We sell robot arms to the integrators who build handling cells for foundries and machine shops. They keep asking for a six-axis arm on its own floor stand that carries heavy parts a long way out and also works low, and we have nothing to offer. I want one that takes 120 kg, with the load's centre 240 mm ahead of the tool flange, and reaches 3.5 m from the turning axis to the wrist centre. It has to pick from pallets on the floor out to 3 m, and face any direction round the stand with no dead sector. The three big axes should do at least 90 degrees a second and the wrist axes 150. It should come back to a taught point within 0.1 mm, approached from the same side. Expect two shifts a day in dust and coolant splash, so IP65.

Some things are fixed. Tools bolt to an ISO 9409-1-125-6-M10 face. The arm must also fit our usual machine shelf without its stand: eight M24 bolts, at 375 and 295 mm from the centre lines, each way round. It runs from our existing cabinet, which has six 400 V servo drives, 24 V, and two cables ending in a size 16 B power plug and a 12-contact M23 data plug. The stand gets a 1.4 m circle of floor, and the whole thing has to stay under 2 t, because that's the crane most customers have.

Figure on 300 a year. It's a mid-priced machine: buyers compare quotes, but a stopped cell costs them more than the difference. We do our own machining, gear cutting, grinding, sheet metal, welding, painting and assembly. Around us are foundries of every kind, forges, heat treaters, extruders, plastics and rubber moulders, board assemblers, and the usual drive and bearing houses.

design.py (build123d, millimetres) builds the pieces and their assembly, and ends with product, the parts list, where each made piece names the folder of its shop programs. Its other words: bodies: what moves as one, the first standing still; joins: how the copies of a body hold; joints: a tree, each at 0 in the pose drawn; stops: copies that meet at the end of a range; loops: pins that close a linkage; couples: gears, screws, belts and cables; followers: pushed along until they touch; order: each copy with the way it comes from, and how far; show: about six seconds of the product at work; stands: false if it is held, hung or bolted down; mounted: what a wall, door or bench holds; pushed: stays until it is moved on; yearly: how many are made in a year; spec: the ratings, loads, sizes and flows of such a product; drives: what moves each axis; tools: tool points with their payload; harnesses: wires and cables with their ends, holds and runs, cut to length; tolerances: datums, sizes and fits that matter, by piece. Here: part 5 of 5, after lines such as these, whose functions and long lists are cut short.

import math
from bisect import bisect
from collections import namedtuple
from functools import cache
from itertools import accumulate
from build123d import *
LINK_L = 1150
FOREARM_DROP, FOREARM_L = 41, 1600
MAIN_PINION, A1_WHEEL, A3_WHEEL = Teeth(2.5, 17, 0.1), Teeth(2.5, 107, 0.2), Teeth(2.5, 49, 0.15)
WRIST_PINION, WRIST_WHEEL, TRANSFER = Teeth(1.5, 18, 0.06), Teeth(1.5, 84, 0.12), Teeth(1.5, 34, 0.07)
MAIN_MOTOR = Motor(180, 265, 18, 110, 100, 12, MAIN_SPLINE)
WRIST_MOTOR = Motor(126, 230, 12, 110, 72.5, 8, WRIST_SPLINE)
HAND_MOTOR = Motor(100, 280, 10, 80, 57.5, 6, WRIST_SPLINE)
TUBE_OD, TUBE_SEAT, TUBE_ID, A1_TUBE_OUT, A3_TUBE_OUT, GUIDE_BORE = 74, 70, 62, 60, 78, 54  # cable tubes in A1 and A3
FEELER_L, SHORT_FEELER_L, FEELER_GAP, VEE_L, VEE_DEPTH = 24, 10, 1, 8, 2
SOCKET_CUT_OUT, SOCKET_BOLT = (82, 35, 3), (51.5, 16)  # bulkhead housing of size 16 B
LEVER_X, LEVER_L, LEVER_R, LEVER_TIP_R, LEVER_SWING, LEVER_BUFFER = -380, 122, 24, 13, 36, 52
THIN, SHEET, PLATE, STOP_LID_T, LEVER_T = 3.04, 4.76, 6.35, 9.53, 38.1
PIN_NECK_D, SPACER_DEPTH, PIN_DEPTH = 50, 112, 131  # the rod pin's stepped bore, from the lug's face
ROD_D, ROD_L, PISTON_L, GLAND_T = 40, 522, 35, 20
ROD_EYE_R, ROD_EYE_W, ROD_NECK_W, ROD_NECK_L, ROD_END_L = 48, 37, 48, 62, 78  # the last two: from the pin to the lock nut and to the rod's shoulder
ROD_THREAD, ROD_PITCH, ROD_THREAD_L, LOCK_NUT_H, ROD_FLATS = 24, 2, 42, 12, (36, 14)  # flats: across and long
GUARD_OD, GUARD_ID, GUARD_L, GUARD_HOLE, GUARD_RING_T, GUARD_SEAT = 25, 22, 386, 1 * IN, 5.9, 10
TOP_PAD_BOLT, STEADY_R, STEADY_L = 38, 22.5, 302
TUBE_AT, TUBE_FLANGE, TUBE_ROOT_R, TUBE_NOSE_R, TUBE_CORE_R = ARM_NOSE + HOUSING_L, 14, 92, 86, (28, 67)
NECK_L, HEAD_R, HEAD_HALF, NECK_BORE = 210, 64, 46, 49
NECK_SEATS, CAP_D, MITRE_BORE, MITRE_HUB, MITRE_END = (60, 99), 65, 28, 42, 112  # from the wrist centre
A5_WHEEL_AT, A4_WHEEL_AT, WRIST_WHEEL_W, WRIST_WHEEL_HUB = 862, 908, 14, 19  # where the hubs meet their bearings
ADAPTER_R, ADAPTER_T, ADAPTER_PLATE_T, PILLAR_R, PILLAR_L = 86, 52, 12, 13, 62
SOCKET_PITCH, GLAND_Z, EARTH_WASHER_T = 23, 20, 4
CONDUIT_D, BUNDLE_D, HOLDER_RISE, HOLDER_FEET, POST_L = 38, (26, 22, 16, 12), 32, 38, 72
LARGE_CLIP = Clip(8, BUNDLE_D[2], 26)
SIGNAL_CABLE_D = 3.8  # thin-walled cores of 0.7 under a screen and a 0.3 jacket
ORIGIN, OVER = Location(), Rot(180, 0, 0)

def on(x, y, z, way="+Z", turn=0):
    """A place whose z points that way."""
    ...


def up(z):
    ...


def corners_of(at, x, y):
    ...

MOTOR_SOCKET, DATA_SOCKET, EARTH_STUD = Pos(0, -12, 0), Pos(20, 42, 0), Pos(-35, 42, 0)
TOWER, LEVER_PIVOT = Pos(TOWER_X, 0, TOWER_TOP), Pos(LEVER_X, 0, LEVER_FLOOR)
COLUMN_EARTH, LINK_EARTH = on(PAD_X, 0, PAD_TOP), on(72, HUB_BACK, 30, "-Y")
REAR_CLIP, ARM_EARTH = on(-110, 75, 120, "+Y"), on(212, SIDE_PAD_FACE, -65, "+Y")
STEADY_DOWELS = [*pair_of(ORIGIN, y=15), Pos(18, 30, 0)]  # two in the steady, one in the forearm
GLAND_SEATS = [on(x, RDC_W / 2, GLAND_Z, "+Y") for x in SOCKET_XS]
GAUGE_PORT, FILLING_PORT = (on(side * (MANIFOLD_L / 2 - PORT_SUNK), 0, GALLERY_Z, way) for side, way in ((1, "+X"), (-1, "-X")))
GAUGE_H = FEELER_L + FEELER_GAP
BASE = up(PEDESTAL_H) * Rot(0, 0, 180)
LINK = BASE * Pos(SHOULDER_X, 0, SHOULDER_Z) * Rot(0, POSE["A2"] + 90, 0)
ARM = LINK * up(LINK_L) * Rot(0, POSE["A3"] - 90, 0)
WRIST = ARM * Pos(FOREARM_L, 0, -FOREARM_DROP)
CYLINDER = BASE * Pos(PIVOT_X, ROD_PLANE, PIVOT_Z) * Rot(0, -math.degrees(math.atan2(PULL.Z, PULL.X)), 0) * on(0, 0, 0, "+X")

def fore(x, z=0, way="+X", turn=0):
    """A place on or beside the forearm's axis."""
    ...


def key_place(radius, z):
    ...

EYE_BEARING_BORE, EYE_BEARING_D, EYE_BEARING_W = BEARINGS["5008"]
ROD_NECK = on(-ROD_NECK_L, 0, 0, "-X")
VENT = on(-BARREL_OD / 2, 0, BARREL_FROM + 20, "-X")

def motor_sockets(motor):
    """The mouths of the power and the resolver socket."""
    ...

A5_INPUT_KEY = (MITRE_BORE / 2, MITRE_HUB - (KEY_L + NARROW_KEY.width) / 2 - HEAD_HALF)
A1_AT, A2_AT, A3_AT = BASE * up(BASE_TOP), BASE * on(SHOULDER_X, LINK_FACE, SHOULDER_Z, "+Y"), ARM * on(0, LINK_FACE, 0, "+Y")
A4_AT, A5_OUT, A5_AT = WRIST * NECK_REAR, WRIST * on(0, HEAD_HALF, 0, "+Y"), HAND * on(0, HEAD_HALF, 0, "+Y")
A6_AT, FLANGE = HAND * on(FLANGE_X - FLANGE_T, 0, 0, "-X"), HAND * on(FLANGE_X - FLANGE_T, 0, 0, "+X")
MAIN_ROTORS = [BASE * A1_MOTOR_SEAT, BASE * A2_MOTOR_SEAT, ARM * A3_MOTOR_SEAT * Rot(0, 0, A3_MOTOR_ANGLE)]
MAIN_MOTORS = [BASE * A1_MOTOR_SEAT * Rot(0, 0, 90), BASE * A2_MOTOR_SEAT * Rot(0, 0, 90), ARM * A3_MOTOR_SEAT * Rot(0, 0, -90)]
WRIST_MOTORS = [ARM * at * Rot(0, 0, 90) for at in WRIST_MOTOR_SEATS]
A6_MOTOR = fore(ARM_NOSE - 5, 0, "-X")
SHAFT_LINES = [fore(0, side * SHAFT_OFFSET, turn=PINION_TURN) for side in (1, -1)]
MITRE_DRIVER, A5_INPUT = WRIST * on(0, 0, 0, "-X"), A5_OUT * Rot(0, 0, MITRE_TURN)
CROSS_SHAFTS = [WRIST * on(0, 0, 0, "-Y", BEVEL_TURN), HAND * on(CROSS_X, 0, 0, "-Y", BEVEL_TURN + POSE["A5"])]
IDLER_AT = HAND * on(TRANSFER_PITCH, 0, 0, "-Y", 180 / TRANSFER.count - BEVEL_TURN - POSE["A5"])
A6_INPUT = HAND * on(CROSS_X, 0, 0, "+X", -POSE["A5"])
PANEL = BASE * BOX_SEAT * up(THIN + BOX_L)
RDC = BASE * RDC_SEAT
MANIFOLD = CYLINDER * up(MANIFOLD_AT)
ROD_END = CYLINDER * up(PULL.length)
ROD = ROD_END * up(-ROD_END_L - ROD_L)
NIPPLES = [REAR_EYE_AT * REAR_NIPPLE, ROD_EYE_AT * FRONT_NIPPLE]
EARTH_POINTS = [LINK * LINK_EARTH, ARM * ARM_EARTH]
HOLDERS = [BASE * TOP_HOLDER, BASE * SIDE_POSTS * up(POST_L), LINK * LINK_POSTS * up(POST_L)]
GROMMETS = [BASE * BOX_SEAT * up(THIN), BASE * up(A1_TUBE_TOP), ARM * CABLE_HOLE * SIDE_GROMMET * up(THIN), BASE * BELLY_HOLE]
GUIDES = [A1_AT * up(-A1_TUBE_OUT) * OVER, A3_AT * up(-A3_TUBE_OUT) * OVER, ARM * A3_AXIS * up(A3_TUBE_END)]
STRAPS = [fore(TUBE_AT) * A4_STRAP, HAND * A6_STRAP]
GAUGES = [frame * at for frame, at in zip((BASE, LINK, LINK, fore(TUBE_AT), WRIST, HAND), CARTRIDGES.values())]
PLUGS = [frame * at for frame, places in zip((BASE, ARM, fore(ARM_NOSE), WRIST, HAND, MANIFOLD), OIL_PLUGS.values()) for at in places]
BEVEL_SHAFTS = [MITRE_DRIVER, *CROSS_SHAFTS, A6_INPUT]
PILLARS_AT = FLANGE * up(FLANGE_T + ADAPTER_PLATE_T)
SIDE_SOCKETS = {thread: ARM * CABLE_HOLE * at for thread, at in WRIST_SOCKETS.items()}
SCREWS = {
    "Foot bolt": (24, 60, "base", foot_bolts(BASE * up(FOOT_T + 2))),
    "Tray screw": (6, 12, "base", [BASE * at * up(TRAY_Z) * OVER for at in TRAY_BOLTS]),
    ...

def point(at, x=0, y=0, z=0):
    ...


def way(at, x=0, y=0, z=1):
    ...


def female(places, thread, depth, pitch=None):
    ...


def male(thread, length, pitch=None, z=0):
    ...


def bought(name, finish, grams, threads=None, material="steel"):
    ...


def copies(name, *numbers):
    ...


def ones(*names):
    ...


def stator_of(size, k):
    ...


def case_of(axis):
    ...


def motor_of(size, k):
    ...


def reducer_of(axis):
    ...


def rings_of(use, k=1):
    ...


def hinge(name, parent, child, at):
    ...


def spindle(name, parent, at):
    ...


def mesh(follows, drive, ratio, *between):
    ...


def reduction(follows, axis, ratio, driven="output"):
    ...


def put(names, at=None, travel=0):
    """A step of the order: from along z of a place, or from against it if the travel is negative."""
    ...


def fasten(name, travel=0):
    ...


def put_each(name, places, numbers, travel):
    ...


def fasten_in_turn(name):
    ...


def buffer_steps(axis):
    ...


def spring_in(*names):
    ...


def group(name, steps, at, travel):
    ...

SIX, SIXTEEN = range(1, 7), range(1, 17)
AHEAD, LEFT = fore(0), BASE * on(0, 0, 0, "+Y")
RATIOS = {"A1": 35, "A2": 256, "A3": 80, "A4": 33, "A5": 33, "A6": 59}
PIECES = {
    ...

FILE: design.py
    "Short cartridge": bought(f"zeroing gauge cartridge M8 with cap, feeler {SHORT_FEELER_L}", "zinc steel", 39, male(8, 6)),
    "Motor socket": bought("heavy-duty bulkhead socket 16 B with gasket, 40 contacts, 500 V 16 A", "aluminium", 300,
                           female(corners_of(OVER, *SOCKET_BOLT), 4, 6), "aluminium"),
    "Data socket": bought("M23 feed-through panel socket, 12 contacts", "steel", 70, male(20, 15, 1.5), "brass"),
    "Wrist power socket": bought("M23 panel socket with lead, 6 contacts, 630 V 20 A", "steel", 70, male(20, 15, 1.5), "brass"),
    "Wrist signal socket": bought("M17 panel socket with lead, 8 contacts", "steel", 45, male(16, 15, 1.5), "brass"),
    # The tool's own leads and hose, for this box and the hose ring, come with the tool and are left out
    "Junction box": bought("junction box for the tool's leads, 112 x 84 x 58, IP65", "#b9bcbd paint", 420, material="aluminium"),
    "Conduit holder": bought(f"hinged holder for conduit of {CONDUIT_D + 1} outside", "black plastic", 55, material="PA6-GF30"),
    "Large clip": bought(f"hinged cable clip {LARGE_CLIP.d} with M{LARGE_CLIP.thread} stud", "blackened steel", 45, male(LARGE_CLIP.thread, LARGE_CLIP.thread + 3)),
    "Cable guide": bought(f"push-in tube end bush {TUBE_ID} x {GUIDE_BORE}", "black plastic", 13, material="PA6"),
    "Earth washer": bought("contact washer 8.4 x 16 x 4", "brass", 5, material="brass"),
    "Base grommet": bought(f"split cable grommet {TUBE_ID} x {BUNDLE_D[0]}", "black rubber", 50, material="rubber NBR"),
    "Side grommet": bought(f"split cable grommet {TUBE_ID} x {BUNDLE_D[1]}", "black rubber", 55, material="rubber NBR"),
    "Column grommet": bought(f"split cable grommet {TUBE_ID} x {BUNDLE_D[3]}", "black rubber", 65, material="rubber NBR"),
    "Board spacer": bought("spacer sleeve 6 x 3.2 x 7", "brass", 1.2, material="brass"),
}
PIECES["Piston rod"]["threads"] = male(ROD_THREAD, ROD_THREAD_L - 2 * ROD_PITCH, ROD_PITCH, ROD_L + ROD_THREAD_L)
PIECES["Rod eye"]["threads"] = female([ROD_NECK], ROD_THREAD, ROD_NECK_L - EYE_BEARING_D / 2, ROD_PITCH)

BODIES = {
    "base": ones("Base", "A1 reducer output"),
    "trailing stop": ones("Stop lever"),
    "column": [*ones("Column", "A1 cable tube", "Cable guide", "Pivot pin", "Pivot washer", "Pivot inner ring", "Angle plate", "Resolver box",
                     "Resolver board", "Resolver lid", "Wheel inner ring"), *case_of("A1"), *case_of("A2"), *stator_of("Main", 1), *stator_of("Main", 2),
               *copies("Board spacer", *range(1, 6)), *copies("Cable gland", *range(1, 8)), *copies("Post", 1, 2), *copies("Conduit holder", 1, 2),
               *copies("Holder nut", 1, 2), *copies("Box nut", 1, 2), *copies("Oil plug", 1, 2, 3, 4), *copies("Buffer", 3, 4), "Base grommet-2",
               *ones("Column grommet", "Zeroing cartridge")],
    "link": [*ones("Link arm", "A2 reducer output", "A3 reducer output", "Elbow cover", "Earth washer", "Rod pin", "Rod spacer"), "Pivot inner ring-2",
             *copies("Post", 3, 4), *copies("Zeroing cartridge", 2, 3), "Conduit holder-3", "Tube seal-2"],
    "cylinder": [*ones("Rear eye", "Barrel", "Manifold", "Gland", "Pivot outer ring", "Bore seal", "Bore back-up ring", "Rod guide ring", "Rod seal", "Wiper",
                       "Gauge", "Filling valve", "Vent filter", "Grease nipple"), *copies("Accumulator", 1, 2), "Oil plug-13"],
    "rod": [*ones("Piston rod", "Piston", "Rod eye", "Rod lock nut", "Piston seal", "Socket seal", "Socket back-up ring"),
            *copies("Piston guide ring", 1, 2), "Pivot outer ring-2", "Grease nipple-2"],
    "forearm": [*ones("Forearm", "A3 cable tube", "A3 outer ring", "A3 pinion seal", "Junction box", "Cable plate", "Ring bracket", "Hose ring",
                      "Input housing", "Wrist tube", "A4 outer ring", "A5 outer ring", "A4 shaft seal", "A4 input seal", "Side grommet", "Large clip",
                      "Wrist power socket", "Wrist signal socket", "Signal socket nut", "Gauge holder", "Shaft steady", "Steady plate"),
                *case_of("A3"), *case_of("A4"), *stator_of("Main", 3), *stator_of("Wrist", 1), *stator_of("Wrist", 2), *stator_of("Hand", 1),
                *copies("Small outer ring", 1, 2, 3, 4), *copies("Oil plug", 5, 6, 7, 8), "Zeroing cartridge-4", "Wheel inner ring-2", "Socket nut-2",
                *copies("Steady outer ring", 1, 2), *copies("Pinion seal", 1, 2), *copies("Housing dowel", 1, 4, 5, 6), *copies("Buffer", 5, 6),
                *copies("Cable guide", 2, 3), *copies("Shaft guard", 1, 2), *copies("Guard ring", 1, 2), "Bore circlip-1", "Earth washer-2"],
    "neck": [*ones("Neck", "A4 reducer output", "A5 reducer output", "Sealing cap", "Journal", "Cheek inner ring", "Mitre outer ring", "Neck outer ring"),
             *copies("Small outer ring", 5, 6), *copies("Oil plug", 9, 10), "Zeroing cartridge-5"],
    "hand": [*ones("Swivel housing", "Dome", "Oval cover", "Cartridge", "Idler pin", "Idler screw", "Cheek outer ring", "Cheek seal", "Short cartridge"),
             *case_of("A5"), *case_of("A6"), *copies("Small outer ring", 7, 8), "Small inner ring-9", "Small circlip-2", "Gauge holder-2",
             *copies("Housing dowel", 2, 3), *copies("Oil plug", 11, 12)],
    "flange": [*ones("Tool flange", "A6 reducer output", "Adapter plate", "Adapter dowel", "Tool adapter"), *copies("Pillar", *SIX)],
    "a1 input": ones("A1 reducer input", "A1 wheel", "Wheel outer ring"),
    "a1 rotor": ones("Main rotor", "A1 pinion"),
    "a2 rotor": ["Main rotor-2", "A2 reducer input-1"],
    "a3 input": [*ones("A3 reducer input", "A3 wheel"), "Wheel outer ring-2"],
    "a3 rotor": ["Main rotor-3", *ones("A3 pinion", "A3 inner ring", "Pinion circlip")],
    "a4 shaft": [*ones("A4 shaft", "A4 wheel", "A4 inner ring", "A4 reducer input", "A5 shaft seal", "A4 nose seal"), *copies("Wide key", 1, 2)],
    "a4 rotor": [*ones("Wrist rotor", "Drive shaft", "Coupling", "A4 pinion", "Steady inner ring"), *copies("Small inner ring", 1, 2)],
    "a5 input": [*ones("A5 reducer input", "Mitre gear", "Mitre gear shim"), "Key-2"],
    "a5 shaft": [*ones("A5 shaft", "A5 wheel", "Key", "A5 inner ring", "A6 bush", "A6 shaft seal", "Mitre shaft", "Mitre shaft shim", "Mitre inner ring",
                       "Neck inner ring", "Large circlip", "A6 outer ring"), "Small outer ring-10"],
    "a5 rotor": ["Wrist rotor-2", "Drive shaft-2", "Coupling-2", "A5 pinion-1", "Steady inner ring-2", *copies("Small inner ring", 3, 4)],
    "a6 input": ["A6 reducer input-1", "Bevel shaft-4", "Bevel shim-4"],
    "second cross shaft": ["Bevel shaft-3", "Bevel shim-3", "Transfer gear-2", "End washer-2", *copies("Small inner ring", 7, 8)],
    "idler": ["Idler gear-1", "Small outer ring-9"],
    "first cross shaft": ["Bevel shaft-2", "Bevel shim-2", "Transfer gear-1", "End washer-1", *copies("Small inner ring", 5, 6)],
    "a6 rotor": [*ones("Hand rotor", "A6 shaft", "Bevel shaft", "Bevel shim", "A6 inner ring", "Small circlip"), "Small inner ring-10", "Coupling-3"],
}

for screw_name, (_, _, screw_body, _) in SCREWS.items():
    BODIES[screw_body] += copies(screw_name)

# use, copy, what is pressed into the inner ring, what the outer ring is pressed into. Each bearing is tight on one ring; the other (None) slides.
BEARING_FITS = [("Wheel", 1, None, "A1 wheel-1"), ("Wheel", 2, None, "A3 wheel-1"), ("A3", 1, "A3 pinion-1", None), ("A4", 1, "A4 shaft-1", None),
                ("A5", 1, "A5 shaft-1", None), ("Mitre", 1, "Mitre shaft-1", None), ("Neck", 1, "Mitre shaft-1", None), ("A6", 1, "Bevel shaft-1", None),
                ("Cheek", 1, "Journal-1", None), ("Small", 1, "A4 pinion-1", None), ("Small", 2, "A4 pinion-1", None), ("Small", 3, "A5 pinion-1", None),
                ("Small", 4, "A5 pinion-1", None), ("Small", 5, "Bevel shaft-2", None), ("Small", 6, "Bevel shaft-2", None),
                ("Small", 7, "Bevel shaft-3", None), ("Small", 8, "Bevel shaft-3", None), ("Small", 9, None, "Idler gear-1"),
                ("Small", 10, "Bevel shaft-1", None), ("Steady", 1, None, "Shaft steady-1"), ("Steady", 2, None, "Shaft steady-1"),
                ("Pivot", 2, None, "Rod eye-1"),
                ("Pivot", 1, "Pivot pin-1", "Rear eye-1")]  # this one only rocks, and has the clearance for two tight rings
PRESSED = [*[pair for use, k, shaft, housing in BEARING_FITS for pair in zip(rings_of(use, k), (shaft, housing)) if pair[1]],
           ones("Foot pin", "Top plate"), ("Foot pin-2", "Top plate-1"), ones("Lever pin", "Base"), ones("Housing dowel", "Input housing"),
           ones("A1 cable tube", "Column"), ones("A3 cable tube", "Forearm"), ones("Pivot pin", "Column"), ("Housing dowel-2", "Swivel housing-1"),
           ("Housing dowel-3", "Swivel housing-1"), ("Housing dowel-4", "Shaft steady-1"), ("Housing dowel-5", "Shaft steady-1"),
           ("Housing dowel-6", "Forearm-1"), ones("A4 wheel", "A4 shaft"), ones("A4 shaft", "A4 reducer input"),
           ones("A5 wheel", "A5 shaft"), ones("Mitre gear", "A5 reducer input"), ("Bevel shaft-4", "A6 reducer input-1"),
           ones("Sealing cap", "Neck"), ones("Cartridge", "Swivel housing"), ones("Base grommet", "Gland plate"),
           ("Base grommet-2", "A1 cable tube-1"), ones("Side grommet", "Cable plate"), ones("Column grommet", "Column"),
           ones("Cable guide", "A1 cable tube"), ("Cable guide-2", "A3 cable tube-1"), ("Cable guide-3", "A3 cable tube-1"),
           ones("Bore seal", "Gland"), ones("Rod seal", "Gland"), ones("Wiper", "Gland"), ones("Piston seal", "Piston"),
           ones("Tube seal", "Base"), ("Tube seal-2", "Link arm-1"), ones("A3 pinion seal", "Forearm"), ones("Pinion seal", "Input housing"),
           ("Pinion seal-2", "Input housing-1"), ones("A4 shaft seal", "Wrist tube"), ones("A5 shaft seal", "A4 reducer input"),
           ones("A6 shaft seal", "A5 shaft"), ones("Cheek seal", "Swivel housing"), ones("Adapter dowel", "Adapter plate"),
           *[(pillar, plate) for pillar in copies("Pillar", *SIX) for plate in ones("Adapter plate", "Tool adapter")]]
# MAG fillet welds; the shell's two upright seams are butt welds, and the barrel's at the eye fills a bevel
WELDED = [*[(shell, plate) for shell in copies("Pedestal shell", 1, 2) for plate in ones("Floor ring", "Top plate")],
          copies("Pedestal shell", 1, 2), ones("Barrel", "Rear eye"), ones("Barrel", "Manifold")]
BONDED = [ones("A6 bush", "A5 shaft"), ones("Shaft guard", "Guard ring"), ("Shaft guard-2", "Guard ring-2")]  # retaining compound

JOINTS = [
    hinge("A1", "base", "column", BASE),
    hinge("A2", "column", "link", A2_AT),
    hinge("A3", "link", "forearm", A3_AT),
    hinge("A4", "forearm", "neck", fore(FOREARM_L - NECK_L)),
    hinge("A5", "neck", "hand", WRIST * on(0, 0, 0, "+Y")),  # the swivel housing stops on the neck's noses
    hinge("A6", "hand", "flange", FLANGE),
    # The column's dog picks this lever up at 173 degrees and takes it along to its buffer, at 187.
    {**spindle("trailing stop", "base", BASE * LEVER_PIVOT), "range": [-LEVER_SWING, LEVER_SWING]},
    {**spindle("cylinder", "column", CYLINDER * on(0, 0, 0, "+Y")), "range": [-3, 20]},
    {"name": "rod", "type": "slide", "on": "cylinder", "moves": "rod", "at": point(ROD), "axis": way(ROD), "range": [-12, 406]},
    spindle("a1 input", "column", A1_AT),
    spindle("a1 rotor", "column", MAIN_ROTORS[0]),
    spindle("a2 rotor", "column", MAIN_ROTORS[1]),
    spindle("a3 input", "forearm", A3_AT),
    spindle("a3 rotor", "forearm", MAIN_ROTORS[2]),
    spindle("a4 shaft", "forearm", fore(A4_WHEEL_AT)),
    spindle("a4 rotor", "forearm", SHAFT_LINES[0] * up(TUBE_AT)),
    spindle("a5 input", "neck", A5_OUT),
    spindle("a5 shaft", "neck", fore(FOREARM_L - NECK_SEATS[0])),
    spindle("a5 rotor", "forearm", SHAFT_LINES[1] * up(TUBE_AT)),
    spindle("a6 input", "hand", A6_INPUT),
    spindle("second cross shaft", "hand", CROSS_SHAFTS[1]),
    spindle("idler", "hand", IDLER_AT),
    spindle("first cross shaft", "hand", CROSS_SHAFTS[0]),  # its bearings sit in the neck's journal, on the axis of A5
    spindle("a6 rotor", "forearm", fore(FOREARM_L - NECK_SEATS[0])),
]
# The wrist trains pass through the axes before them: the controller adds the turn of A4 to the A5 motor, and of A4 and A5 to the A6 motor.
COUPLES = [
    reduction("a1 input", "A1", RATIOS["A1"]),
    mesh("a1 rotor", "a1 input", -A1_WHEEL.count / MAIN_PINION.count, "A1 pinion-1", "A1 wheel-1"),
    reduction("a2 rotor", "A2", RATIOS["A2"]),
    reduction("a3 input", "A3", RATIOS["A3"]),
    mesh("a3 rotor", "a3 input", -A3_WHEEL.count / MAIN_PINION.count, "A3 pinion-1", "A3 wheel-1"),
    reduction("a4 shaft", "A4", -RATIOS["A4"]),
    mesh("a4 rotor", "a4 shaft", -WRIST_WHEEL.count / WRIST_PINION.count, "A4 pinion-1", "A4 wheel-1"),
    reduction("a5 input", "A5", RATIOS["A5"], "case"),
    mesh("a5 shaft", "a5 input", 1, "Mitre shaft-1", "Mitre gear-1"),
    mesh("a5 rotor", "a5 shaft", -WRIST_WHEEL.count / WRIST_PINION.count, "A5 pinion-1", "A5 wheel-1"),
    reduction("a6 input", "A6", -RATIOS["A6"]),
    mesh("second cross shaft", "a6 input", -1, "Bevel shaft-3", "Bevel shaft-4"),
    mesh("idler", "second cross shaft", -1, "Idler gear-1", "Transfer gear-2"),
    mesh("first cross shaft", "idler", -1, "Transfer gear-1", "Idler gear-1"),
    mesh("a6 rotor", "first cross shaft", 1, "Bevel shaft-1", "Bevel shaft-2"),
]


# ---------------------------------------------------------------- order of assembly
# Flange sealant on the joint faces of gear chambers and boxes, and the chambers' fluid grease, are no pieces
def bevel_steps(k, bearing):
    at = BEVEL_SHAFTS[k - 1]
    return group(f"bevel shaft {k}", [put(f"Bevel shaft-{k}"), put(f"Bevel shim-{k}", at, 70), put(rings_of("Small", bearing), at, 70)], at, -80)


def cross_shaft_steps(housing, k):
    return [put(housing), *bevel_steps(2 + k, 5 + 2 * k), put(rings_of("Small", 6 + 2 * k), CROSS_SHAFTS[k], 40)]


def guard_steps(k):
    return group(f"guard {k}", [put(f"Guard ring-{k}"), put(f"Shaft guard-{k}", AHEAD, 15)], AHEAD, -GUARD_L - 20)


BASE_STEPS = [
    put("Base-1"), put("Tube seal-1", BASE, 15), put("Drain plug-1", LEFT, -15), *buffer_steps(1), put("Lever pin-1", BASE, 35),
    put("Lever washer-1", BASE, 60), put("Stop lever-1", BASE, 60), put("Lever washer-2", BASE, 20), put("Stop lid-1", BASE, 15), fasten("Stop lid screw")]
COLUMN_STEPS = [
    put("Column-1"), put("A1 cable tube-1", BASE, -300), put("Cable guide-1", BASE, -15), put("Pivot pin-1", LEFT, -90), *buffer_steps(2),
    *group("A1 reducer", [put(reducer_of("A1")), put("A1 wheel-1", BASE, 20), put(rings_of("Wheel", 1), BASE, 15), fasten("A1 wheel screw")], BASE, -240),
    fasten("A1 case screw"),
    *group("base", BASE_STEPS, BASE, -180), fasten("A1 output screw"), put("Cable tray-1", BASE, -30), fasten("Tray screw")]
PANEL_STEPS = [
    put("Connector panel-1"), put(ones("Motor socket", "Data socket"), PANEL, 20), fasten("Socket screw"), put("Socket nut-1", PANEL, -15),
    fasten("Earth stud"), put("Earth nut-1", PANEL, 25)]
CABLE_PLATE_STEPS = [
    put("Cable plate-1"), put(ones("Wrist power socket", "Wrist signal socket"), LEFT, 20), put(["Socket nut-2", "Signal socket nut-1"], LEFT, -15)]
FOREARM_STEPS = [
    put("Forearm-1"), *buffer_steps(3),
    *group("A3 cable tube", [put("A3 cable tube-1"), *put_each("Cable guide", GUIDES, (2, 3), 15)], LEFT, -110),
    *group("A3 pinion", [put("A3 pinion-1"), put(rings_of("A3"), LEFT, 180), *spring_in("Pinion circlip-1")], LEFT, 190),
    *spring_in("Bore circlip-1"), put("A3 pinion seal-1", LEFT, 160),
    *group("A3 reducer", [put(reducer_of("A3")), put("A3 wheel-1", LEFT, 20), put(rings_of("Wheel", 2), LEFT, 15), fasten("A3 wheel screw")], LEFT, -230),
    fasten("A3 case screw"), put("Housing dowel-6", ARM, 12),
    *group("steady", [put("Shaft steady-1"), put(rings_of("Steady", 1), AHEAD, 30), put(rings_of("Steady", 2), AHEAD, 30),
                      put(copies("Housing dowel", 4, 5), ARM, 12), put("Steady plate-1", ARM, 10), fasten("Steady screw")], ARM, STEADY_L + 10),
    *group("hose ring", [put("Ring bracket-1"), put("Hose ring-1", AHEAD, 10), fasten("Hose ring screw")], ARM, 20), fasten("Bracket screw")]
# Bearings are pressed onto their shafts in the open; in the housings everything slides.
NECK_STEPS = [
    put("Neck-1"),
    *group("mitre shaft", [put("Mitre shaft-1"), put("Mitre shaft shim-1", AHEAD, -70), put(rings_of("Mitre"), AHEAD, -70), *bevel_steps(1, 10),
                           put(rings_of("A6"), AHEAD, -50), *spring_in("Small circlip-1"), put("Coupling-3", AHEAD, -35)], AHEAD, 200),
    put(rings_of("Neck"), AHEAD, -115), *spring_in("Large circlip-1"), put("Sealing cap-1", AHEAD, 25)]
WRIST_STEPS = [
    put("Wrist tube-1"), put("A4 shaft seal-1", AHEAD, -30),
    *group("A4 pinion", [put("A4 pinion-1"), put(rings_of("Small", 2), AHEAD, 12)], AHEAD, -20),
    *group("A5 pinion", [put("A5 pinion-1"), put(rings_of("Small", 4), AHEAD, 12)], AHEAD, -20),
    *group("A4 shaft", [put("A4 shaft-1"), put(rings_of("A4"), AHEAD, -40), put("Wide key-1", ARM, 10), put("A4 wheel-1", AHEAD, -30)], AHEAD, -580),
    put("Wide key-2", ARM, 10), put("A4 nose seal-1", AHEAD, 10),
    put([*reducer_of("A4"), "A4 input seal-1"], AHEAD, 65), fasten("A4 case screw"), put("A5 shaft seal-1", AHEAD, 15),
    *group("neck", NECK_STEPS, AHEAD, 10), *fasten_in_turn("A4 output screw"),
    *group("A5 shaft", [put("A5 shaft-1"), put("A6 bush-1", AHEAD, -330), put("A6 shaft seal-1", AHEAD, -8), put("Key-1", ARM, 10),
                        put("A5 wheel-1", AHEAD, -35), put(rings_of("A5"), AHEAD, -12)], AHEAD, -740),
    put(rings_of("Small", 1), AHEAD, -90), put(rings_of("Small", 3), AHEAD, -90), put("A6 shaft-1", AHEAD, -730),
    *group("input housing", [put("Input housing-1"), put("Housing dowel-1", AHEAD, 12)], AHEAD, -150), fasten("Gearbox screw"),
    put(copies("Pinion seal", 1, 2), AHEAD, -60),
    put(motor_of("Hand", 1), AHEAD, -60), fasten("A6 motor screw"), put(copies("Coupling", 1, 2), AHEAD, -260), put("Swivel housing-1", FLANGE, 200),
    *group("A5 reducer", [put(reducer_of("A5")), put("Mitre gear shim-1", LEFT, -32), put("Key-2", A5_INPUT * key_place(*A5_INPUT_KEY), 10),
                          put("Mitre gear-1", LEFT, -32)], LEFT, 90),
    *group("journal", cross_shaft_steps("Journal-1", 0), LEFT, -80), fasten("A5 output screw"), put("Cheek seal-1", LEFT, -40), put(rings_of("Cheek"), LEFT, -35),
    fasten("A5 case screw"), put("Dome-1", LEFT, 25), fasten("Dome screw"),  # the cheek bearing has centred the reducer's case by now
    *group("cartridge", cross_shaft_steps("Cartridge-1", 1), LEFT, -80),
    put(copies("Transfer gear", 1, 2), LEFT, -30), put(copies("End washer", 1, 2), LEFT, -5), fasten("First gear screw"), fasten("Second gear screw"),
    put(copies("Housing dowel", 2, 3), LEFT, -12),
    *group("oval cover", [put("Idler gear-1"), put(rings_of("Small", 9), LEFT, -12), put("Idler pin-1", LEFT, -15), *spring_in("Small circlip-2"),
                          put("Oval cover-1", LEFT, -30), put("Idler screw-1", LEFT, -18)], LEFT, -30), fasten("Oval cover screw"),
    *group("A6 reducer", [put(reducer_of("A6")), put("Bevel shim-4", FLANGE, -5), put("Bevel shaft-4", FLANGE, -70)], FLANGE, 50), fasten("A6 case screw"),
    put("Tool flange-1", FLANGE, 10), fasten("Flange screw"),
    *put_each("Gauge holder", STRAPS, (1, 2), 10), fasten("A4 gauge screw"), fasten("A6 gauge screw"),
    *put_each("Zeroing cartridge", GAUGES, (4, 5), GAUGE_H), put("Short cartridge-1", GAUGES[5], 12), *put_each("Oil plug", PLUGS, range(7, 13), 15)]
COUNTERBALANCE_STEPS = [
    put("Barrel-1"), put("Manifold-1", CYLINDER, 20), put("Rear eye-1", CYLINDER, -10), put(rings_of("Pivot"), LEFT, -60),
    *group("piston", [put("Piston-1"), *spring_in("Socket back-up ring-1"), put("Socket seal-1", ROD, 12), put("Piston seal-1", ROD, -35),
                      *spring_in(*copies("Piston guide ring", 1, 2)), put("Piston rod-1", ROD, 15), fasten("Piston screw")], ROD, 520),
    *group("gland", [put("Gland-1"), *spring_in("Bore back-up ring-1"), put("Bore seal-1", ROD, -12), put("Rod seal-1", ROD, 25), put("Wiper-1", ROD, 10),
                     *spring_in("Rod guide ring-1")], ROD, 120), fasten("Gland screw"),
    put("Rod lock nut-1", ROD, 45), *group("rod eye", [put("Rod eye-1"), put(rings_of("Pivot", 2), LEFT, -40)], ROD, 30),
    *put_each("Grease nipple", NIPPLES, (1, 2), 10), put("Oil plug-13", PLUGS[12], 15),
    put(copies("Accumulator", 1, 2), ROD, -20), put("Vent filter-1", CYLINDER * VENT, 10),
    put("Gauge-1", MANIFOLD * GAUGE_PORT, 15), put("Filling valve-1", MANIFOLD * FILLING_PORT, 15)]
RESOLVER_BOX_STEPS = [
    put("Angle plate-1"), put("Conduit holder-1", BASE, 10), fasten("Top holder screw"), put(copies("Holder nut", 1, 2), BASE, -20),
    put("Resolver box-1", RDC, 10), fasten("Resolver box screw"), put(copies("Box nut", 1, 2), RDC, -10),
    put(copies("Cable gland", *range(1, 8)), LEFT, 12),
    put(copies("Board spacer", *range(1, 6)), RDC, 40), put("Resolver board-1", RDC, 35), fasten("Board screw")]
ORDER = [
    put("Floor ring-1"), put("Pedestal shell-1", BASE, 20), put("Pedestal shell-2", BASE, 450), put("Top plate-1", BASE, 20),
    put(copies("Anchor", *SIXTEEN), BASE, 25), put(copies("Anchor washer", *SIXTEEN), BASE, 45), put(copies("Anchor nut", *SIXTEEN), BASE, 45),
    put(copies("Foot pin", 1, 2), BASE, 30),
    *group("base and column", COLUMN_STEPS, BASE, 40), put(copies("Foot washer", *range(1, 9)), BASE, 10), fasten("Foot bolt"),
    put(copies("Oil plug", 1, 2), BASE, 300), *put_each("Oil plug", PLUGS, (3, 4), 15), put("Zeroing cartridge-1", BASE, GAUGE_H),
    put("Base grommet-2", BASE, 220), put("Column grommet-1", BASE, -30),
    *group("A1 motor", [put(motor_of("Main", 1)), put("A1 pinion-1", BASE, -55), fasten("A1 draw screw", 140)], BASE, 420), fasten("A1 motor screw"),
    put("Gland plate-1", PANEL, 10), put("Base grommet-1", PANEL, 20), put("Connector box-1", PANEL, 10),
    put([*case_of("A2"), "A2 reducer output-1"], LEFT, -130), fasten("A2 case screw"),
    *group("A2 motor", [put(motor_of("Main", 2)), put("A2 reducer input-1", LEFT, -55), fasten("A2 draw screw", 240)], LEFT, 380), fasten("A2 motor screw"),
    *group("link arm", [put("Link arm-1"), put("Tube seal-2", LEFT, 20), *put_each("Zeroing cartridge", GAUGES, (2, 3), GAUGE_H)], LEFT, -120),
    fasten("A2 output screw"),
    *group("forearm", FOREARM_STEPS, LEFT, 130), fasten("A3 output screw"), put(motor_of("Main", 3), LEFT, 55), fasten("A3 motor screw"),
    *guard_steps(1), *guard_steps(2),
    *group("wrist", WRIST_STEPS, AHEAD, 320), *fasten_in_turn("Wrist screw"), put(copies("Drive shaft", 1, 2), AHEAD, -980),
    put(motor_of("Wrist", 1), AHEAD, -25), put(motor_of("Wrist", 2), AHEAD, -25), fasten("Wrist motor screw"),
    put("Rod spacer-1", LEFT, -SPACER_DEPTH - 10), {"group": "counterbalance", "steps": COUNTERBALANCE_STEPS},
    {**put("@counterbalance", LEFT, -200), "turn": {"at": point(CYLINDER), "axis": way(LEFT), "angle": 9}},
    put("Pivot washer-1", LEFT, -30), fasten("Pivot screw"), put("Rod pin-1", LEFT, -160), fasten("Rod pin screw"),
    *group("resolver box", RESOLVER_BOX_STEPS, BASE, 230), fasten("Angle plate screw"), fasten("Column earth screw"),
    put("Earth washer-1", LEFT, -170), fasten("Link earth screw"), put(copies("Post", 1, 2, 3, 4), LEFT, -170),
    put(copies("Conduit holder", 2, 3), LEFT, -100), fasten("Side holder screw"), fasten("Link holder screw"),
    put("Earth washer-2", LEFT, 10), fasten("Forearm earth screw"), put("Large clip-1", LEFT, 15), put("Junction box-1", LEFT, 10), fasten("Junction box screw"),
    *group("cable plate", CABLE_PLATE_STEPS, LEFT, 20), fasten("Cable plate screw"), put("Side grommet-1", LEFT, 20),
    *group("connector panel", PANEL_STEPS, PANEL, 20), fasten("Panel screw"),
    put("Resolver lid-1", RDC, 10), fasten("Resolver lid screw"), put("Elbow cover-1", LEFT, -10), fasten("Elbow cover screw"),
    *put_each("Oil plug", PLUGS, (5, 6), 20),
    *group("tool adapter", [put("Adapter plate-1"), put("Adapter dowel-1", FLANGE, -15), put(copies("Pillar", *SIX), FLANGE, 10),
                            put("Tool adapter-1", FLANGE, 10)], FLANGE, 15), fasten("Adapter screw"),
]


# ================================================================ wiring
# The controller stands in a cabinet of its own; the robot's wiring ends at the panel on the base.
# Rails, all from the cabinet:
#   six drive stages, 400 V three-phase: 14 A (45 A peak) to each motor of A1 to A3, 7 A (22 A peak) to each of A4 to A6
#   brake output, 24 V: 1.3 A to each brake of A1 to A3, 0.8 A to each of A4 to A6; without it the brakes close
#   logic supply, 24 V 0.2 A, through the data socket to J7 of the resolver board, whose switching regulator makes 5 V
# Each motor has six single cores from the motor socket (U, V, W, earth, brake) and a screened resolver cable to J1 to J6 of the board
# (excitation, sine, cosine, winding temperature: four twisted pairs). The stop button is on the cabinet's pendant: it cuts the drive stages and the brake output.
# The twist of A1 and A3 falls on the 420 and 290 that lie along those axes: 440 and about 500 degrees a metre each way.
# So the motor lines are loose, greased, fine-stranded cores, which bear 800, and the signal cables are thin enough to bear 525.
DATA_CORES = {"+24V": "brown", "GND": "white", "LINE_A": "green", "LINE_B": "yellow"}
WINDINGS = ("COS", "SIN", "EXC")
COLOURS = ["white", "green", "grey", "blue", "brown", "yellow", "pink", "red"]  # pins 1 and 5 are a pair, and so on
MOTORS = dict(enumerate([*((f"Main motor-{k}", MAIN_MOTOR, at) for k, at in enumerate(MAIN_MOTORS, 1)),
                         *((f"Wrist motor-{k}", WRIST_MOTOR, at) for k, at in enumerate(WRIST_MOTORS, 1)), ("Hand motor-1", HAND_MOTOR, A6_MOTOR)], 1))


def resolver_nets(axis):
    return [f"TEMP{axis}", *(f"{name}{axis}_P" for name in WINDINGS), "GND", *(f"{name}{axis}_N" for name in WINDINGS)]


def motor_plug(axis, k):
    copy, motor, at = MOTORS[axis]
    socket = at * motor_sockets(motor)[k]
    angled = {"exit": way(socket, 1, 0, 0), "row": way(socket, 0, 1, 0)} if (axis, k) == (2, 0) else {}  # clears the rim of the motor's pocket
    return {"on": copy, "by": ("M23 6", "M17 8")[k], "at": point(socket), "out": way(socket), "row": way(socket, 1, 0, 0),
            "keyed": f"coded for A{axis}", **angled}


def wrist_end(k, outside):
    """The leads of the A6 motor part on the outside of the cable plate, so that the wrist comes off as a unit."""
    copy, by, thread = (("Wrist power socket-1", "M23 6", 20), ("Wrist signal socket-1", "M17 8", 16))[k]
    at = SIDE_SOCKETS[thread] * (up(THIN + 26) if outside else up(THIN - 15) * OVER)
    return {"on": copy, "at": point(at), "out": way(at), "row": way(at, 0, 1, 0), **({"by": by, "after": "Side grommet-1"} if outside else {"by": "lead"})}


def earth_ring(screw, at, *out):
    return {"on": f"{screw}-1", "by": "ring M8", "at": point(at), "out": way(at, *out), "row": way(at)}


def board_plug(k):
    return {"board": "Resolver board-1", "ref": f"J{k}", "fitted_in_place": True, "keyed": "each lead reaches only the header behind its gland"}


def held(copy, at):
    return {"by": copy, "at": point(at), "along": way(at)}


def in_grommet(copy, k):
    return held(copy, GROMMETS[k] * up(-6.5))


def gland(k):
    return held(f"Cable gland-{k}", RDC * GLAND_SEATS[k - 1] * up(7))


def breakout(frame, place, along):
    return {"at": point(frame, *place), "along": way(frame, *along)}


def led(frame, *places):
    return [point(frame, *place) for place in places]


def power_cores(axis):
    """Net, contact of the M23 insert, section, colour and amps. The insert is 5 + PE: its third place is the leading earth contact."""
    size, amps, brake = (4, 14, 1.3) if axis < 4 else (1.5, 7, 0.8)
    return [(f"U{axis}", 1, size, "black", amps), (f"V{axis}", 2, size, "brown", amps), (f"W{axis}", 6, size, "grey", amps),
            ("PE", 3, size, "green-yellow", 0), (f"BRAKE{axis}", 4, 0.75, "red", brake), (f"BRAKE{axis}_0V", 5, 0.75, "blue", brake)]


def power_wires(axis, end):
    return [[net, f"X30.{6 * axis - 6 + k}", f"{end}.{pin}", f"{size} mm2 {colour} flex 600 V", amps]
            for k, (net, pin, size, colour, amps) in enumerate(power_cores(axis), 1)]


def power_cable(axis, start):
    return {"kind": "6x1.5 screened robot cable 600 V", "d": 10, "from": start, "to": f"M{axis}",
            "cores": [[net, str(pin), str(pin), f"{colour} {size} mm2", amps] for net, pin, size, colour, amps in power_cores(axis)]}


def sleeved(*via):
    return {"via": list(via), "cover": "sleeve"}


def resolver_cable(axis, start=None, end=None):
    return {"kind": "8x0.08 screened PTFE robot cable in twisted pairs", "d": SIGNAL_CABLE_D, "from": start or f"J{axis}", "to": end or f"R{axis}",
            "cores": [[name, str(k), str(k), colour, 0.05] for k, (name, colour) in enumerate(zip(resolver_nets(axis), COLOURS), 1)]}


IN_BOX = 66
THROUGH_HOLDER = on(0, 0, HOLDER_RISE, "+X")
INWARD = way(PANEL, z=-1)
CABLE_SET = {
    "name": "Cable set", "after": "Large clip-1",
    "ends": {
        "X30": {"on": "Motor socket-1", "by": "heavy-duty 40", "at": point(PANEL * MOTOR_SOCKET, z=-1), "out": INWARD, "row": way(PANEL, 1, 0, 0),
                "amps": 16, "mm2": 4, "fitted_in_place": True},
        "X31": {"on": "Data socket-1", "by": "M23 12", "at": point(PANEL * DATA_SOCKET, z=THIN - 15), "out": INWARD, "row": way(PANEL, 1, 0, 0)},
        "PE1": earth_ring("Earth stud", PANEL * EARTH_STUD * OVER, -1, 0, 0),
        "PE2": earth_ring("Column earth screw", BASE * COLUMN_EARTH * up(SHEET), 1, 0, 0),
        "PE3": earth_ring("Link earth screw", EARTH_POINTS[0] * up(EARTH_WASHER_T), 0, 1, 0),
        "PE2B": earth_ring("Column earth screw", BASE * COLUMN_EARTH * up(SHEET), 0.8, -0.6, 0),
        "PE3B": earth_ring("Link earth screw", EARTH_POINTS[0] * up(EARTH_WASHER_T), 0.6, 0.8, 0),
        "PE4": earth_ring("Forearm earth screw", EARTH_POINTS[1] * up(EARTH_WASHER_T), 0, -1, 0),
        "XM6": wrist_end(0, True), "XR6": wrist_end(1, True),
        **{f"M{axis}": motor_plug(axis, 0) for axis in range(1, 6)},
        **{f"R{axis}": motor_plug(axis, 1) for axis in range(2, 6)},
        **{f"J{k}": board_plug(k) for k in range(2, 8)}},
    "holds": {
        "base": {**in_grommet("Base grommet-1", 0), "after": "@connector panel"},  # the bundle slides back through it as the panel shuts
        "A1 tube": in_grommet("Base grommet-2", 1), "belly": in_grommet("Column grommet-1", 3),
        "side": {**in_grommet("Side grommet-1", 2), "after": "Side grommet-1"},
        **{name: held(f"Conduit holder-{k + 1}", HOLDERS[k] * THROUGH_HOLDER) for k, name in enumerate(("top", "flank", "shoulder"))},
        "rear": held("Large clip-1", ARM * REAR_CLIP * on(0, 0, LARGE_CLIP.rise, "+X")),
        **{f"G{k}": gland(k) for k in range(2, 8)},
        "merge": breakout(BASE, (-212, -10, 727), (0, -1, 0))},
    "runs": [
        # A curl in the base and the way up the hollow reducer take the twist of A1.
        ["X30", 87, "base"], ["X31", 90, "base"], ["PE1", 195, *led(PANEL, (-72, 40, -30), (-45, 25, -85)), "base"],
        {"via": ["base", 1590, *led(BASE, (-250, 20, 100), (-120, 190, 42), (80, 240, 25), (220, 110, 25), (100, -5, 27), (0, 0, 127)), "A1 tube"], "cover": "braid"},
        sleeved("A1 tube", 410, *led(BASE, (-15, 5, 630), (-70, 55, 660), (-55, 110, 610)), "M1"),
        sleeved("A1 tube", 790, *led(BASE, (5, -20, 620), (50, -110, 625), (200, -122, 560), (380, -55, 500), (462, -5, 440)), "belly"),
        ["J2", IN_BOX, "G2", 1100, *led(BASE, (-275, 170, 540), (-160, 260, 570), (-30, 255, 585), (60, 160, 560), (250, 140, 520), (440, 30, 460)), "belly"],
        sleeved("belly", 520, *led(BASE, (500, 30, 250), (600, 130, 235), (675, 182, 340)), "M2"),
        ["belly", 550, *led(BASE, (480, 55, 285), (495, 195, 325), (535, 235, 425), (610, 225, 474)), "R2"],
        ["A1 tube", 300, *led(BASE, (-25, -10, 660), (-100, -5, 705)), "PE2"], ["A1 tube", 310, *led(BASE, (-20, -25, 660), (-100, -45, 708)), "PE2B"],
        ["A1 tube", 570, *led(BASE, (-20, 35, 655), (-100, 120, 715), (-240, 160, 690), (-292, 130, 650)), "G7", IN_BOX, "J7"],
        {"via": ["A1 tube", 500, *led(BASE, (-5, 15, 650), (-60, 95, 735), (-165, 105, 745)), "merge"], "cover": "sleeve"},
        *[[f"J{k}", IN_BOX, f"G{k}", length, *led(BASE, (-285, 190 - 10 * k, 545 + 16 * k), (-245, 185 - 10 * k, 700), (-215, 60, 722)), "merge"]
          for k, length in zip(range(3, 7), (420, 385, 325, 325))],
        # The conduit passes behind the counterbalance; its free loop follows A2.
        {"via": ["merge", 79, "top", 760, *led(BASE, (-225, -250, 700), (-240, -355, 560), (-150, -370, 420)), "flank",
                 890, *led(BASE, (250, -360, 425), (530, -350, 365), (740, -320, 460)), "shoulder"], "cover": "conduit 29"},
        # The bundle turns freely in the elbow's guides, and passes under the guard of the A4 shaft.
        # It is clamped untwisted with A3 in the middle of its travel.
        {"via": ["shoulder", 1790, *led(LINK, (0, -300, 400), (0, -260, 800), (0, -305, 1085), (0, -245, LINK_L)),
                 *led(ARM, (0, -5, -3), (65, 52, -10), (200, 45, -30)), "side"], "cover": "braid"},
        ["shoulder", 290, *led(LINK, (20, -300, 145), (65, -240, 135)), "PE3"], ["shoulder", 300, *led(LINK, (30, -300, 140), (100, -245, 115)), "PE3B"],
        ["side", 255, *led(ARM, (270, 185, -10), (225, 150, 20)), "PE4"],
        sleeved("side", 270, *led(ARM, (285, 240, -45), (345, 255, -45)), "XM6"), ["side", 285, *led(ARM, (300, 230, -30), (370, 260, -30)), "XR6"],
        sleeved("side", 400, *led(ARM, (255, 220, 10), (120, 268, 65)), "M3"), ["side", 440, *led(ARM, (262, 235, 5), (120, 305, 60)), "R3"],
        {"via": ["side", 518, *led(ARM, (255, 200, 0), (150, 190, 70), (0, 125, 115)), "rear"], "cover": "spiral"},
        sleeved("rear", 215, *led(ARM, (-205, 112, 112)), "M4"), ["rear", 245, *led(ARM, (-205, 130, 80)), "R4"],
        sleeved("rear", 320, *led(ARM, (-205, 112, 10)), "M5"), ["rear", 360, *led(ARM, (-205, 125, -10)), "R5"]],
    "wires": [*(["PE", f"{start}.1", f"{end}.1", "4 mm2 green-yellow flex"] for start, end in (("PE1", "PE2"), ("PE2B", "PE3"), ("PE3B", "PE4"))),
              *(wire for axis in MOTORS for wire in power_wires(axis, f"M{axis}" if axis < 6 else "XM6"))],
    "cables": [*map(resolver_cable, range(2, 6)), resolver_cable(6, end="XR6"),
               {"kind": "4x0.08 screened PTFE robot cable", "d": SIGNAL_CABLE_D, "from": "X31", "to": "J7",
                "cores": [[name, str(k), str(k), colour, 0.2] for k, (name, colour) in enumerate(DATA_CORES.items(), 1)]}]}
A1_RESOLVER_LEAD = {
    "name": "A1 resolver", "after": "Large clip-1", "ends": {"J1": board_plug(1), "R1": motor_plug(1, 1)}, "holds": {"G1": gland(1)},
    "runs": [["J1", IN_BOX, "G1", 620, *led(BASE, (-280, 160, 520), (-170, 245, 560), (-55, 250, 575), (-10, 165, 600), (25, 115, 636)), "R1"]],
    "cables": [resolver_cable(1)]}
# The hand hole under the cable plate lets these be plugged to the motor before the plate goes on.
A6_LEADS = [{"name": f"A6 {use} lead", "after": "Large clip-1", "runs": [[f"Y{end}", length, end]], "cables": [cable(6, f"Y{end}")],
             "ends": {f"Y{end}": wrist_end(k, False), end: motor_plug(6, k)}}
            for k, (use, end, length, cable) in enumerate([("motor", "M6", 200, power_cable), ("resolver", "R6", 190, resolver_cable)])]
HARNESSES = [CABLE_SET, A1_RESOLVER_LEAD, *A6_LEADS]

product = {
    "name": "Six-axis industrial robot on a pedestal",
    "yearly": 300,
    "pieces": PIECES,
    "bodies": BODIES,
    "joins": [*([*pair, "press"] for pair in PRESSED), *([*pair, "weld"] for pair in WELDED),
              *([*pair, "glue"] for pair in BONDED)],
    "joints": JOINTS,
    "couples": COUPLES,
    "loops": [{"between": ["rod", "link"], "at": point(ROD_END), "axis": way(LEFT)}],
    "followers": [{"joint": "trailing stop", "between": ["Stop lever-1", "Column-1"], "pushed": True}],
    "stops": [{"joint": "trailing stop", "at": side * LEVER_SWING, "between": ["Stop lever-1", f"Buffer-{k}"]} for k, side in ((1, 1), (2, -1))],
    "drives": [
        {"joint": "A1", "by": ["Main motor-1", "Main rotor-1"], "rated": 3900, "peak": 9800, "speed": 105, "brake": True},
        # Of the 7900 N m at full reach and payload, the counterbalance leaves this drive 4500 at most.
        {"joint": "A2", "by": ["Main motor-2", "Main rotor-2"], "rated": 5200, "peak": 15000, "speed": 107, "brake": True},
        {"joint": "A3", "by": ["Main motor-3", "Main rotor-3"], "rated": 3700, "peak": 9300, "speed": 112, "brake": True},
        {"joint": "A4", "by": ["Wrist motor-1", "Wrist rotor-1"], "rated": 600, "peak": 1500, "speed": 179, "brake": True},
        {"joint": "A5", "by": ["Wrist motor-2", "Wrist rotor-2"], "rated": 600, "peak": 1500, "speed": 172, "brake": True, "with": "A4"},
        # The A6 motor turns with A4 as well as with A5
        {"joint": "A6", "by": ["Hand motor-1", "Hand rotor-1"], "rated": 450, "peak": 1200, "speed": 219, "brake": True, "with": "A5"},
    ],
    # With its centre 240 ahead of the flange, the payload asks 535 N m of A5.
    "tools": [{"on": "Tool adapter-1", "at": point(PILLARS_AT, z=PILLAR_L + ADAPTER_T), "payload_kg": 120}],
    "harnesses": HARNESSES,
    # The plate goes over both dowels of the steady at once.
    "tolerances": {name: {"features": [{"at": point(at, z=z), "position": 0.04} for at in STEADY_DOWELS[:2]]}
                   for name, z in (("Steady plate", PLATE / 2), ("Shaft steady", -5))},
    "order": ORDER,
    "show": [
        {"move": {"A1": -35, "A2": 100, "A3": -88, "A5": -12}, "seconds": 1.5},
        {"move": {"A2": 40, "A3": -70, "A5": 30, "A6": 90}, "seconds": 1},
        {"move": {"A1": 70, "A2": 55, "A3": -85, "A4": 90, "A5": -20, "A6": -90}, "seconds": 1.8},
        {"move": {"A1": 0, "A2": 0, "A3": 0, "A4": 0, "A5": 0, "A6": 0}, "seconds": 1.7},
    ],
    "stands": False,
    "mounted": ["Floor ring-1", *copies("Anchor", *SIXTEEN)],
    "spec": {"grams": 1540000, "volts": 400, "mates": [["Tool flange-1", "PCD 125"]]},
}
